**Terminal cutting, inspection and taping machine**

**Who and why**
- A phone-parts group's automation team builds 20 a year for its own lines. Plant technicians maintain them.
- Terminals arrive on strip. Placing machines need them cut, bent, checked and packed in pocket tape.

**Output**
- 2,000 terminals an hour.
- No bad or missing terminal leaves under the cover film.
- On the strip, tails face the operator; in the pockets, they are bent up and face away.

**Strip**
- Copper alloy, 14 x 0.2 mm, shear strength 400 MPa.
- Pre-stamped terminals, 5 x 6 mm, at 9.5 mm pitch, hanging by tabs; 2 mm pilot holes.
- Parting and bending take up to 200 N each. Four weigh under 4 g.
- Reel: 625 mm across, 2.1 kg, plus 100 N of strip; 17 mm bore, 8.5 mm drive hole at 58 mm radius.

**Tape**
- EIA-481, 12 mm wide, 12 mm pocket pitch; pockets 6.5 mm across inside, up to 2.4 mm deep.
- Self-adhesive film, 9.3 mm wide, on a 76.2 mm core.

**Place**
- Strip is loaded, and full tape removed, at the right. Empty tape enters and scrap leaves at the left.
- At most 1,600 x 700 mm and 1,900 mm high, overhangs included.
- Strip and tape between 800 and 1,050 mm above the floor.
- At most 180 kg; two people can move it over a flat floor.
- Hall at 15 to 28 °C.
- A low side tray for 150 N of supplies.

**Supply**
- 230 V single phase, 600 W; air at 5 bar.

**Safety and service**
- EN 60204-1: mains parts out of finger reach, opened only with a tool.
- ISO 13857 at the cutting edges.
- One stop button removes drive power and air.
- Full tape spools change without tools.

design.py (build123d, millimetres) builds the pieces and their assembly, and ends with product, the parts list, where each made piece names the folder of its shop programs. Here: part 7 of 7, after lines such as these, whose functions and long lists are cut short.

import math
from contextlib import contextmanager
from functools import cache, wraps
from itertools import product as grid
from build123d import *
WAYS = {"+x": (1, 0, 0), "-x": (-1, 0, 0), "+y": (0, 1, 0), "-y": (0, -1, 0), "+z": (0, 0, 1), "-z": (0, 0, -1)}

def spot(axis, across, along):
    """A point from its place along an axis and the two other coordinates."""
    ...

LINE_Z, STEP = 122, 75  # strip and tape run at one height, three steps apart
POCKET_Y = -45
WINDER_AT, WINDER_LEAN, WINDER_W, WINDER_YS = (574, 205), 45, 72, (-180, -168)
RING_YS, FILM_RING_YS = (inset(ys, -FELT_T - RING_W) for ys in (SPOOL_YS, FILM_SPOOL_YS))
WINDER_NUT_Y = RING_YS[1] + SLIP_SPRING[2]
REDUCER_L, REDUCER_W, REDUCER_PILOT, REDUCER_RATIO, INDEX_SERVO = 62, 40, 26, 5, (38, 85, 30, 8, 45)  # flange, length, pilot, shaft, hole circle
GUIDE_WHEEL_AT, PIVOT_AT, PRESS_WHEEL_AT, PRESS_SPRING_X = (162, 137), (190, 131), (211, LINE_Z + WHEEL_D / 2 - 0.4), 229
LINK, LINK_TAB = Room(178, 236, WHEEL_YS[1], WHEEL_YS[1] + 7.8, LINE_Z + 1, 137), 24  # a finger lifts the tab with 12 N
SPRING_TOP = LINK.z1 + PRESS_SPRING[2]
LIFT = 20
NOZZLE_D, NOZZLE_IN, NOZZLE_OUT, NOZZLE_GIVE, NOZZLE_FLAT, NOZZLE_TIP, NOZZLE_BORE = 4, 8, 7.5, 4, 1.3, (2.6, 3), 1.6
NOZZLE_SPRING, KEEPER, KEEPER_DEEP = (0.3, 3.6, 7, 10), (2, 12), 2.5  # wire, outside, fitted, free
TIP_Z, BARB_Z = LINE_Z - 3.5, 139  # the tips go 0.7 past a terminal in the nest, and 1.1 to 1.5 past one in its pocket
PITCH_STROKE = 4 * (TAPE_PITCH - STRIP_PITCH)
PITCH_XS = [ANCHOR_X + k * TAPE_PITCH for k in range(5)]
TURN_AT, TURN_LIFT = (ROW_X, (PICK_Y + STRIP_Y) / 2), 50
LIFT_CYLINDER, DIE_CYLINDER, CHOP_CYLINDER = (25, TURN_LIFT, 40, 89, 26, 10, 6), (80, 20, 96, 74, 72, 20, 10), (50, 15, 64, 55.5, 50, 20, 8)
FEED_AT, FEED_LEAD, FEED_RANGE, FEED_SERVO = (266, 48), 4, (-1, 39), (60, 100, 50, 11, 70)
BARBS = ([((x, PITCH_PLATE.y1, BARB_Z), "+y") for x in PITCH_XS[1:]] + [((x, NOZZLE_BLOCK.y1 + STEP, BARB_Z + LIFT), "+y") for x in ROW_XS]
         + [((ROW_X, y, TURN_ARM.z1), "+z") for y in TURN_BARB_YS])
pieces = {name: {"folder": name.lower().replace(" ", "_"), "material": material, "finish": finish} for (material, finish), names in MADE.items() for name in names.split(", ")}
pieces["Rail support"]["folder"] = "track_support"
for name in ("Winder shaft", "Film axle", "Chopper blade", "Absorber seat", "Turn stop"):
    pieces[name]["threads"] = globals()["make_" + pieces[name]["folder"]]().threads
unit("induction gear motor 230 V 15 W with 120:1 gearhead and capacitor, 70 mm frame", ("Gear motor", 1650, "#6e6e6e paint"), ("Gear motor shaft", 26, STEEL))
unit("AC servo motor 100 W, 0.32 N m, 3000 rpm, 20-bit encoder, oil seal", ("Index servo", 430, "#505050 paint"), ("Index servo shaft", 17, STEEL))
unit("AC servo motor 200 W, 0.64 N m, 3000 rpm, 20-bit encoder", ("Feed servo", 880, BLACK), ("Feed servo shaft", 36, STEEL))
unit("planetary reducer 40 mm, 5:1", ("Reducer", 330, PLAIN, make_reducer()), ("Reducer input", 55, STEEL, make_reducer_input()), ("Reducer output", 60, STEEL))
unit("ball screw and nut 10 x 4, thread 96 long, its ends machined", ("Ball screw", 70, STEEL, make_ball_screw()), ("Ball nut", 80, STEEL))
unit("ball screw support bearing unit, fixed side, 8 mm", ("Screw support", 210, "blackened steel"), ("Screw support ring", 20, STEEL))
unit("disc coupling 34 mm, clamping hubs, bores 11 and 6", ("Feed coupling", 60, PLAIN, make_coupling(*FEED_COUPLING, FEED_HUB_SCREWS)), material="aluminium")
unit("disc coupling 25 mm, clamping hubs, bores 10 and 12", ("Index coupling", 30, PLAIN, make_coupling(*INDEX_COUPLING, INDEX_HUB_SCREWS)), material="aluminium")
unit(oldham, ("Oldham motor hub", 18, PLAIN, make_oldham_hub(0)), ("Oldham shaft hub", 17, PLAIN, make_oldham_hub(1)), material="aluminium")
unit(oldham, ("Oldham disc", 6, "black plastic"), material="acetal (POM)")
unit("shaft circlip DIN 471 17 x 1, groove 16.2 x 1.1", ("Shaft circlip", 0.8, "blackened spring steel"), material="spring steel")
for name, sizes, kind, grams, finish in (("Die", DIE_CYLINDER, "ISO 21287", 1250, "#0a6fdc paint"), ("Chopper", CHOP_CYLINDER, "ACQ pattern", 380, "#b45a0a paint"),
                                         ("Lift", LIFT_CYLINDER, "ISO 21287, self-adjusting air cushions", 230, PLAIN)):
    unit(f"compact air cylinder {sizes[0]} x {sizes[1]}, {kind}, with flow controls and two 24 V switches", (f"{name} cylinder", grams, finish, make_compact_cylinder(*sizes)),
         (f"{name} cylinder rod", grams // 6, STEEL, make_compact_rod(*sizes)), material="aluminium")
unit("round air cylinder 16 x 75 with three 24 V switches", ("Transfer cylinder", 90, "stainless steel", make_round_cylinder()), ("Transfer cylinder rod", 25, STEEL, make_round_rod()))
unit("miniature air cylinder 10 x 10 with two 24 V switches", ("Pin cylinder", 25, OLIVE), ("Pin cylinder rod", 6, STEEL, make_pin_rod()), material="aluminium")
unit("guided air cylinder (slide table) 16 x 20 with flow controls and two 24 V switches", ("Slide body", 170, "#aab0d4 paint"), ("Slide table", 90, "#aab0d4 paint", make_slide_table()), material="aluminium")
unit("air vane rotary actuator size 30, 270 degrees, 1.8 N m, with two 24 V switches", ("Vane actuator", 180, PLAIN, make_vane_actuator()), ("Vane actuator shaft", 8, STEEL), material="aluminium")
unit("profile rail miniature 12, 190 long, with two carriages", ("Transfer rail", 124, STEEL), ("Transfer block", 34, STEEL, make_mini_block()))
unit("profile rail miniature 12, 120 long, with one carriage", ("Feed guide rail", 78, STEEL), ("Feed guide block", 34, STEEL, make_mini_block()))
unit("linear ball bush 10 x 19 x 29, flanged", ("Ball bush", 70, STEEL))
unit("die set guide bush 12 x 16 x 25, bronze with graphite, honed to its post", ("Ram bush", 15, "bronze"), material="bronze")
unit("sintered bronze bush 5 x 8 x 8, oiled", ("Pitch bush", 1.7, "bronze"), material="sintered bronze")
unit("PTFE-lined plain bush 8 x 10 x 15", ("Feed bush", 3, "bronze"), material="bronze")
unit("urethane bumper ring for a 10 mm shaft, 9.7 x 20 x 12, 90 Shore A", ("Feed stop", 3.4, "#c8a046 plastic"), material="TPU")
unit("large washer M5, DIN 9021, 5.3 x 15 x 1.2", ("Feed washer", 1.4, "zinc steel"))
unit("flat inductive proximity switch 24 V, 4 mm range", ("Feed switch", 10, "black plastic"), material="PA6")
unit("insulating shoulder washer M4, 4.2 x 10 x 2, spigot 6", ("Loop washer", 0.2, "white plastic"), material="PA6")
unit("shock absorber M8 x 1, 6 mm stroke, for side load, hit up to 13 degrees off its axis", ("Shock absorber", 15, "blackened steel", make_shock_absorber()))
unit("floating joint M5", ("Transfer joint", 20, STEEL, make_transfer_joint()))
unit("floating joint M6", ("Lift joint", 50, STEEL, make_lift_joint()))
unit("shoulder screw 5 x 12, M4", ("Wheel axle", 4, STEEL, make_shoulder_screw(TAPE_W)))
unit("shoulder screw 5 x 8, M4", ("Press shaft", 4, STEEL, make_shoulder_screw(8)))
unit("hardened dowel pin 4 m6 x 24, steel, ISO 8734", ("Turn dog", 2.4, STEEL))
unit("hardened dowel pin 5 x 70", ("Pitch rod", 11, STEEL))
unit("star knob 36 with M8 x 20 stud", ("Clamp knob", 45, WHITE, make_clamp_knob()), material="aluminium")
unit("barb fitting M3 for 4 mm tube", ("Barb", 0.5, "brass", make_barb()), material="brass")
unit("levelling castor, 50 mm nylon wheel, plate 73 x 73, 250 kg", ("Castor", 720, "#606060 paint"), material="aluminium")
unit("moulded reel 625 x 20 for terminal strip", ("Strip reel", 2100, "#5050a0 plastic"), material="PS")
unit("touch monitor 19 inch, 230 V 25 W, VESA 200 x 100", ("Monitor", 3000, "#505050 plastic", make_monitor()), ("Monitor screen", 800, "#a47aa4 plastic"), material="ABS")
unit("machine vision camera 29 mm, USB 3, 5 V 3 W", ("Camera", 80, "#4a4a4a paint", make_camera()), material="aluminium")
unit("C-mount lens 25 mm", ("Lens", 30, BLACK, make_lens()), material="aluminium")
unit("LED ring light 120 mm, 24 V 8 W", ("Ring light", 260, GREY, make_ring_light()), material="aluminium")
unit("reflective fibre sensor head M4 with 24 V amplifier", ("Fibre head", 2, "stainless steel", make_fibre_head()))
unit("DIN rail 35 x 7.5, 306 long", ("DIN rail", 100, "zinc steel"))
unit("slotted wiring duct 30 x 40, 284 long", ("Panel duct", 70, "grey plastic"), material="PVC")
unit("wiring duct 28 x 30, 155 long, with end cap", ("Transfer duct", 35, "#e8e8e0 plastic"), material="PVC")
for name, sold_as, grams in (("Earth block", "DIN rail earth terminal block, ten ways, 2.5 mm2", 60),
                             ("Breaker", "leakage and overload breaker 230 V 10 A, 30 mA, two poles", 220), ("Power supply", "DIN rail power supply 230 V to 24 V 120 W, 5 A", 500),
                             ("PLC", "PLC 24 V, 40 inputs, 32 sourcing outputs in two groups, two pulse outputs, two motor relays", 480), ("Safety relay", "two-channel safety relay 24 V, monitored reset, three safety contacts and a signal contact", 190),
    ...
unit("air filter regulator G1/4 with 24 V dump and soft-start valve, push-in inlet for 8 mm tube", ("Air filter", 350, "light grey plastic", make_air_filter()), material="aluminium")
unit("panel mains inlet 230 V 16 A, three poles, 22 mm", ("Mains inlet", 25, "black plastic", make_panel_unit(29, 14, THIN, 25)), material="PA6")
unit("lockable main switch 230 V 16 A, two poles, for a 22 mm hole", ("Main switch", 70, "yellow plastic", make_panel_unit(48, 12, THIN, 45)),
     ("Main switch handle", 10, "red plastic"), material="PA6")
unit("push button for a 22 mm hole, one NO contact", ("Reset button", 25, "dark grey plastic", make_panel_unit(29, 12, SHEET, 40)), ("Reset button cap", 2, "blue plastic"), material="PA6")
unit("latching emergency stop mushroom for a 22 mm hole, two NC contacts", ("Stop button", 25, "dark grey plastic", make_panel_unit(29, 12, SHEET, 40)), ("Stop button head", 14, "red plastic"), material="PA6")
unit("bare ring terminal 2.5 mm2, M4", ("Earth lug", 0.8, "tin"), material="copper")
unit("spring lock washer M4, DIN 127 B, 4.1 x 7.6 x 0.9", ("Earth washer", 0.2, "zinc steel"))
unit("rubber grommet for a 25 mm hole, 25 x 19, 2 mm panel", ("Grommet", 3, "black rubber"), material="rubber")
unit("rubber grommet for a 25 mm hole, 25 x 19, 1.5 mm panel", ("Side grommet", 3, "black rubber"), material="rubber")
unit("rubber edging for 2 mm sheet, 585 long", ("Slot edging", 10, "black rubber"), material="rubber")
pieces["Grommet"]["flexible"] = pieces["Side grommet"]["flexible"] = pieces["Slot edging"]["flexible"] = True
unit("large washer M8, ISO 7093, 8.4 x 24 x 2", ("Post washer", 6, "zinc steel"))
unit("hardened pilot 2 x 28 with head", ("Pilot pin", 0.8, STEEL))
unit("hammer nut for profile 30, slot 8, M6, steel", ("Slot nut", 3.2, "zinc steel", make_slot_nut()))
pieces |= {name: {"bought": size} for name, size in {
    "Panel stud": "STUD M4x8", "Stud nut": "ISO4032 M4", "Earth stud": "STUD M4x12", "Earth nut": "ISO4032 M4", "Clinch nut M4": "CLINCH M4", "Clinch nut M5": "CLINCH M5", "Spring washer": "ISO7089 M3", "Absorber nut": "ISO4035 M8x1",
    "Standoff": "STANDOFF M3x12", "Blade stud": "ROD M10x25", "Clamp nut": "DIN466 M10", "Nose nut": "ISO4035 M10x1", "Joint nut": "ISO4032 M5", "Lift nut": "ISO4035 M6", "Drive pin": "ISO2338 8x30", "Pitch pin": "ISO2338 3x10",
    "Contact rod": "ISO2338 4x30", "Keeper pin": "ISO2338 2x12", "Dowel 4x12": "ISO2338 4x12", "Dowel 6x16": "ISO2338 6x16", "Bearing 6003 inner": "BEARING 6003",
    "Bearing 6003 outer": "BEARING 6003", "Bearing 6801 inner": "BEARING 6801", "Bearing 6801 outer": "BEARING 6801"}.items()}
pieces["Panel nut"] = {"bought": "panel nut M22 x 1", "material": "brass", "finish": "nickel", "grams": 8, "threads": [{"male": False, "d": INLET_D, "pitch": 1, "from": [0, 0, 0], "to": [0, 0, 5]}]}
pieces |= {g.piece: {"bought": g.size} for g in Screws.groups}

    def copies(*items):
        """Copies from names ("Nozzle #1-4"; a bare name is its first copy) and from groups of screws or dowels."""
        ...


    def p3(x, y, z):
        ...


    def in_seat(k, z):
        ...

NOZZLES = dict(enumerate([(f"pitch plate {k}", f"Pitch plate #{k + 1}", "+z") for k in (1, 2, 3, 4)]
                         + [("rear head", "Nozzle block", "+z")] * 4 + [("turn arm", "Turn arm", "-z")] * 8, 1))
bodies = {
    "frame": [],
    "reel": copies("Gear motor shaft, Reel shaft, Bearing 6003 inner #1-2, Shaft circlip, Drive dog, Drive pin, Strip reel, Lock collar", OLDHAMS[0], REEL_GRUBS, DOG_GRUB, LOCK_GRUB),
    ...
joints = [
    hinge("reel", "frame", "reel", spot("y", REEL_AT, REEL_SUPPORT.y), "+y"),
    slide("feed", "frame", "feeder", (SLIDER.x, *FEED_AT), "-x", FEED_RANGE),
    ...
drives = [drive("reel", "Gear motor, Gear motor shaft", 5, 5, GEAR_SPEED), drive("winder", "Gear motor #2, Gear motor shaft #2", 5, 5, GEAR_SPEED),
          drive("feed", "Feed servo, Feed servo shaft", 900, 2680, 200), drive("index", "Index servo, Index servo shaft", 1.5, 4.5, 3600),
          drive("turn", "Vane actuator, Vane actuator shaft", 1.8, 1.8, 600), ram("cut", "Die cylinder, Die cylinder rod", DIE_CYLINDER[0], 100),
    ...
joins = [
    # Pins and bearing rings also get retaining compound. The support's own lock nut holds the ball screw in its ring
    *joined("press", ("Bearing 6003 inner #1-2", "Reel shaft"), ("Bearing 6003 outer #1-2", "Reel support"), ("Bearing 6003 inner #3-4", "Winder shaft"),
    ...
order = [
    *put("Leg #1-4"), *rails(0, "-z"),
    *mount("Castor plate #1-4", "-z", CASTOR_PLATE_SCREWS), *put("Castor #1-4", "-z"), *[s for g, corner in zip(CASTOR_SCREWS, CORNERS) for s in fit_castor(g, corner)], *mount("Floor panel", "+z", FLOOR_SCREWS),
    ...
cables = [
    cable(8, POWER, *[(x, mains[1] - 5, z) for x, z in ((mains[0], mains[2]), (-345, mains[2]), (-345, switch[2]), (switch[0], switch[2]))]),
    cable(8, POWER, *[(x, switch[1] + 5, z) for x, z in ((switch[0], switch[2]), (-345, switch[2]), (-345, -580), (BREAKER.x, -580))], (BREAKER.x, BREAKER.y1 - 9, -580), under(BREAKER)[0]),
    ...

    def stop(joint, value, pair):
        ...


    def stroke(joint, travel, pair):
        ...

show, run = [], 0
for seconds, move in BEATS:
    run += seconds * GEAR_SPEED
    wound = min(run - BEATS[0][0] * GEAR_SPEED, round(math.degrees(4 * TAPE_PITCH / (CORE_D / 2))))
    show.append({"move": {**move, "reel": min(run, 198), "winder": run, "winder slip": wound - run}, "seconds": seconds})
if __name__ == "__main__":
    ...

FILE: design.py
    product = {
        "name": "Terminal cutting, inspection and taping machine", "yearly": 20, "pieces": pieces, "bodies": bodies, "joins": joins, "joints": joints, "drives": drives,
        "stops": [*stroke("cut", (0, DIE_CYLINDER[1]), "Die cylinder rod, Die cylinder"), *stroke("chop", (0, CHOP_CYLINDER[1]), "Chopper cylinder rod, Chopper cylinder"),
                  *stroke("turn lift", (0, TURN_LIFT), "Lift cylinder rod, Lift cylinder"),
                  *stroke("front lift", (0, LIFT), "Slide table, Slide body"),
                  *stroke("rear lift", (-LIFT, 0), "Slide table #2, Slide body #2"), *stroke("pitch", (0, PITCH_STROKE), "Pin cylinder rod, Pin cylinder"),
                  *stroke("feed pin", (0, PITCH_STROKE), "Pin cylinder rod #2, Pin cylinder #2"), stop("transfer", 0, "Carriage, Shock absorber"), stop("transfer", STEP, "Carriage, Shock absorber #2"),
                  stop("feed", FEED_RANGE[0], "Ball nut, Feed stop"), stop("feed", FEED_RANGE[1], "Ball nut, Feed stop #2"),
                  stop("turn", 0, "Turn dog, Shock absorber #4"), stop("turn", 180, "Turn dog, Shock absorber #3"), *stroke("press", (0, 4.9), "Press link, Tape track"),
                  *[end for k in NOZZLES for end in stroke(f"nozzle {k}", (0, NOZZLE_GIVE), f"Nozzle #{k}, Keeper pin #{k}")]],
        "followers": [{"joint": f"pitch plate {k}", "between": copies(f"Pitch link #{k + 1}, Pitch pin #{k + 2}"), "pushed": True} for k in (3, 2, 1)],
        "couples": [{"follows": "index rotor", "drive": "index", "ratio": REDUCER_RATIO, "between": copies("Reducer input, Reducer output"), "unit": True},
                    {"follows": "feed screw", "drive": "feed", "ratio": -360 / FEED_LEAD, "between": copies("Ball screw, Ball nut"), "unit": True}],
        "springs": [{"copy": "Press spring-1", "from": ["frame", p3(PRESS_SPRING_X, LINK.y, SPRING_TOP)], "to": ["press link", p3(PRESS_SPRING_X, LINK.y, LINK.z1)]},
                    {"copy": "Slip spring-1", "from": ["winder", p3(*spot("y", WINDER_AT, RING_YS[1]))], "to": ["winder", p3(*spot("y", WINDER_AT, WINDER_NUT_Y))]},
                    *[{"copy": f"Nozzle spring-{k}", "from": [body, p3(*in_seat(k, -NOZZLE_IN - NOZZLE_SPRING[2]))], "to": [f"nozzle {k}", p3(*in_seat(k, -NOZZLE_IN))]}
                      for k, (body, _, _) in NOZZLES.items()]],
        "tools": [{"on": "Nozzle-2", "at": p3(PITCH_XS[2], POCKET_Y, TIP_Z), "payload_kg": 0.004}],
        "cables": cables, "order": order,
        "show": show, "carries": [{"on": ["Side tray-1"], "newtons": 150}, {"on": ["Strip reel-1"], "newtons": 100}],
        "spec": {"grams": 144000, "volts": 230, "watts": 600,
                 "flows": [{"of": "air", "bar": 0.85, "in": p3(*in_seat(k, NOZZLE_OUT - 1)), "out": p3(*(Vector(*point) + Vector(*WAYS[toward]) * 5)), "bore": 1}
                           for k, (point, toward) in ((1, BARBS[0]), (5, BARBS[4]), (9, BARBS[8]), (13, BARBS[9]))]}}
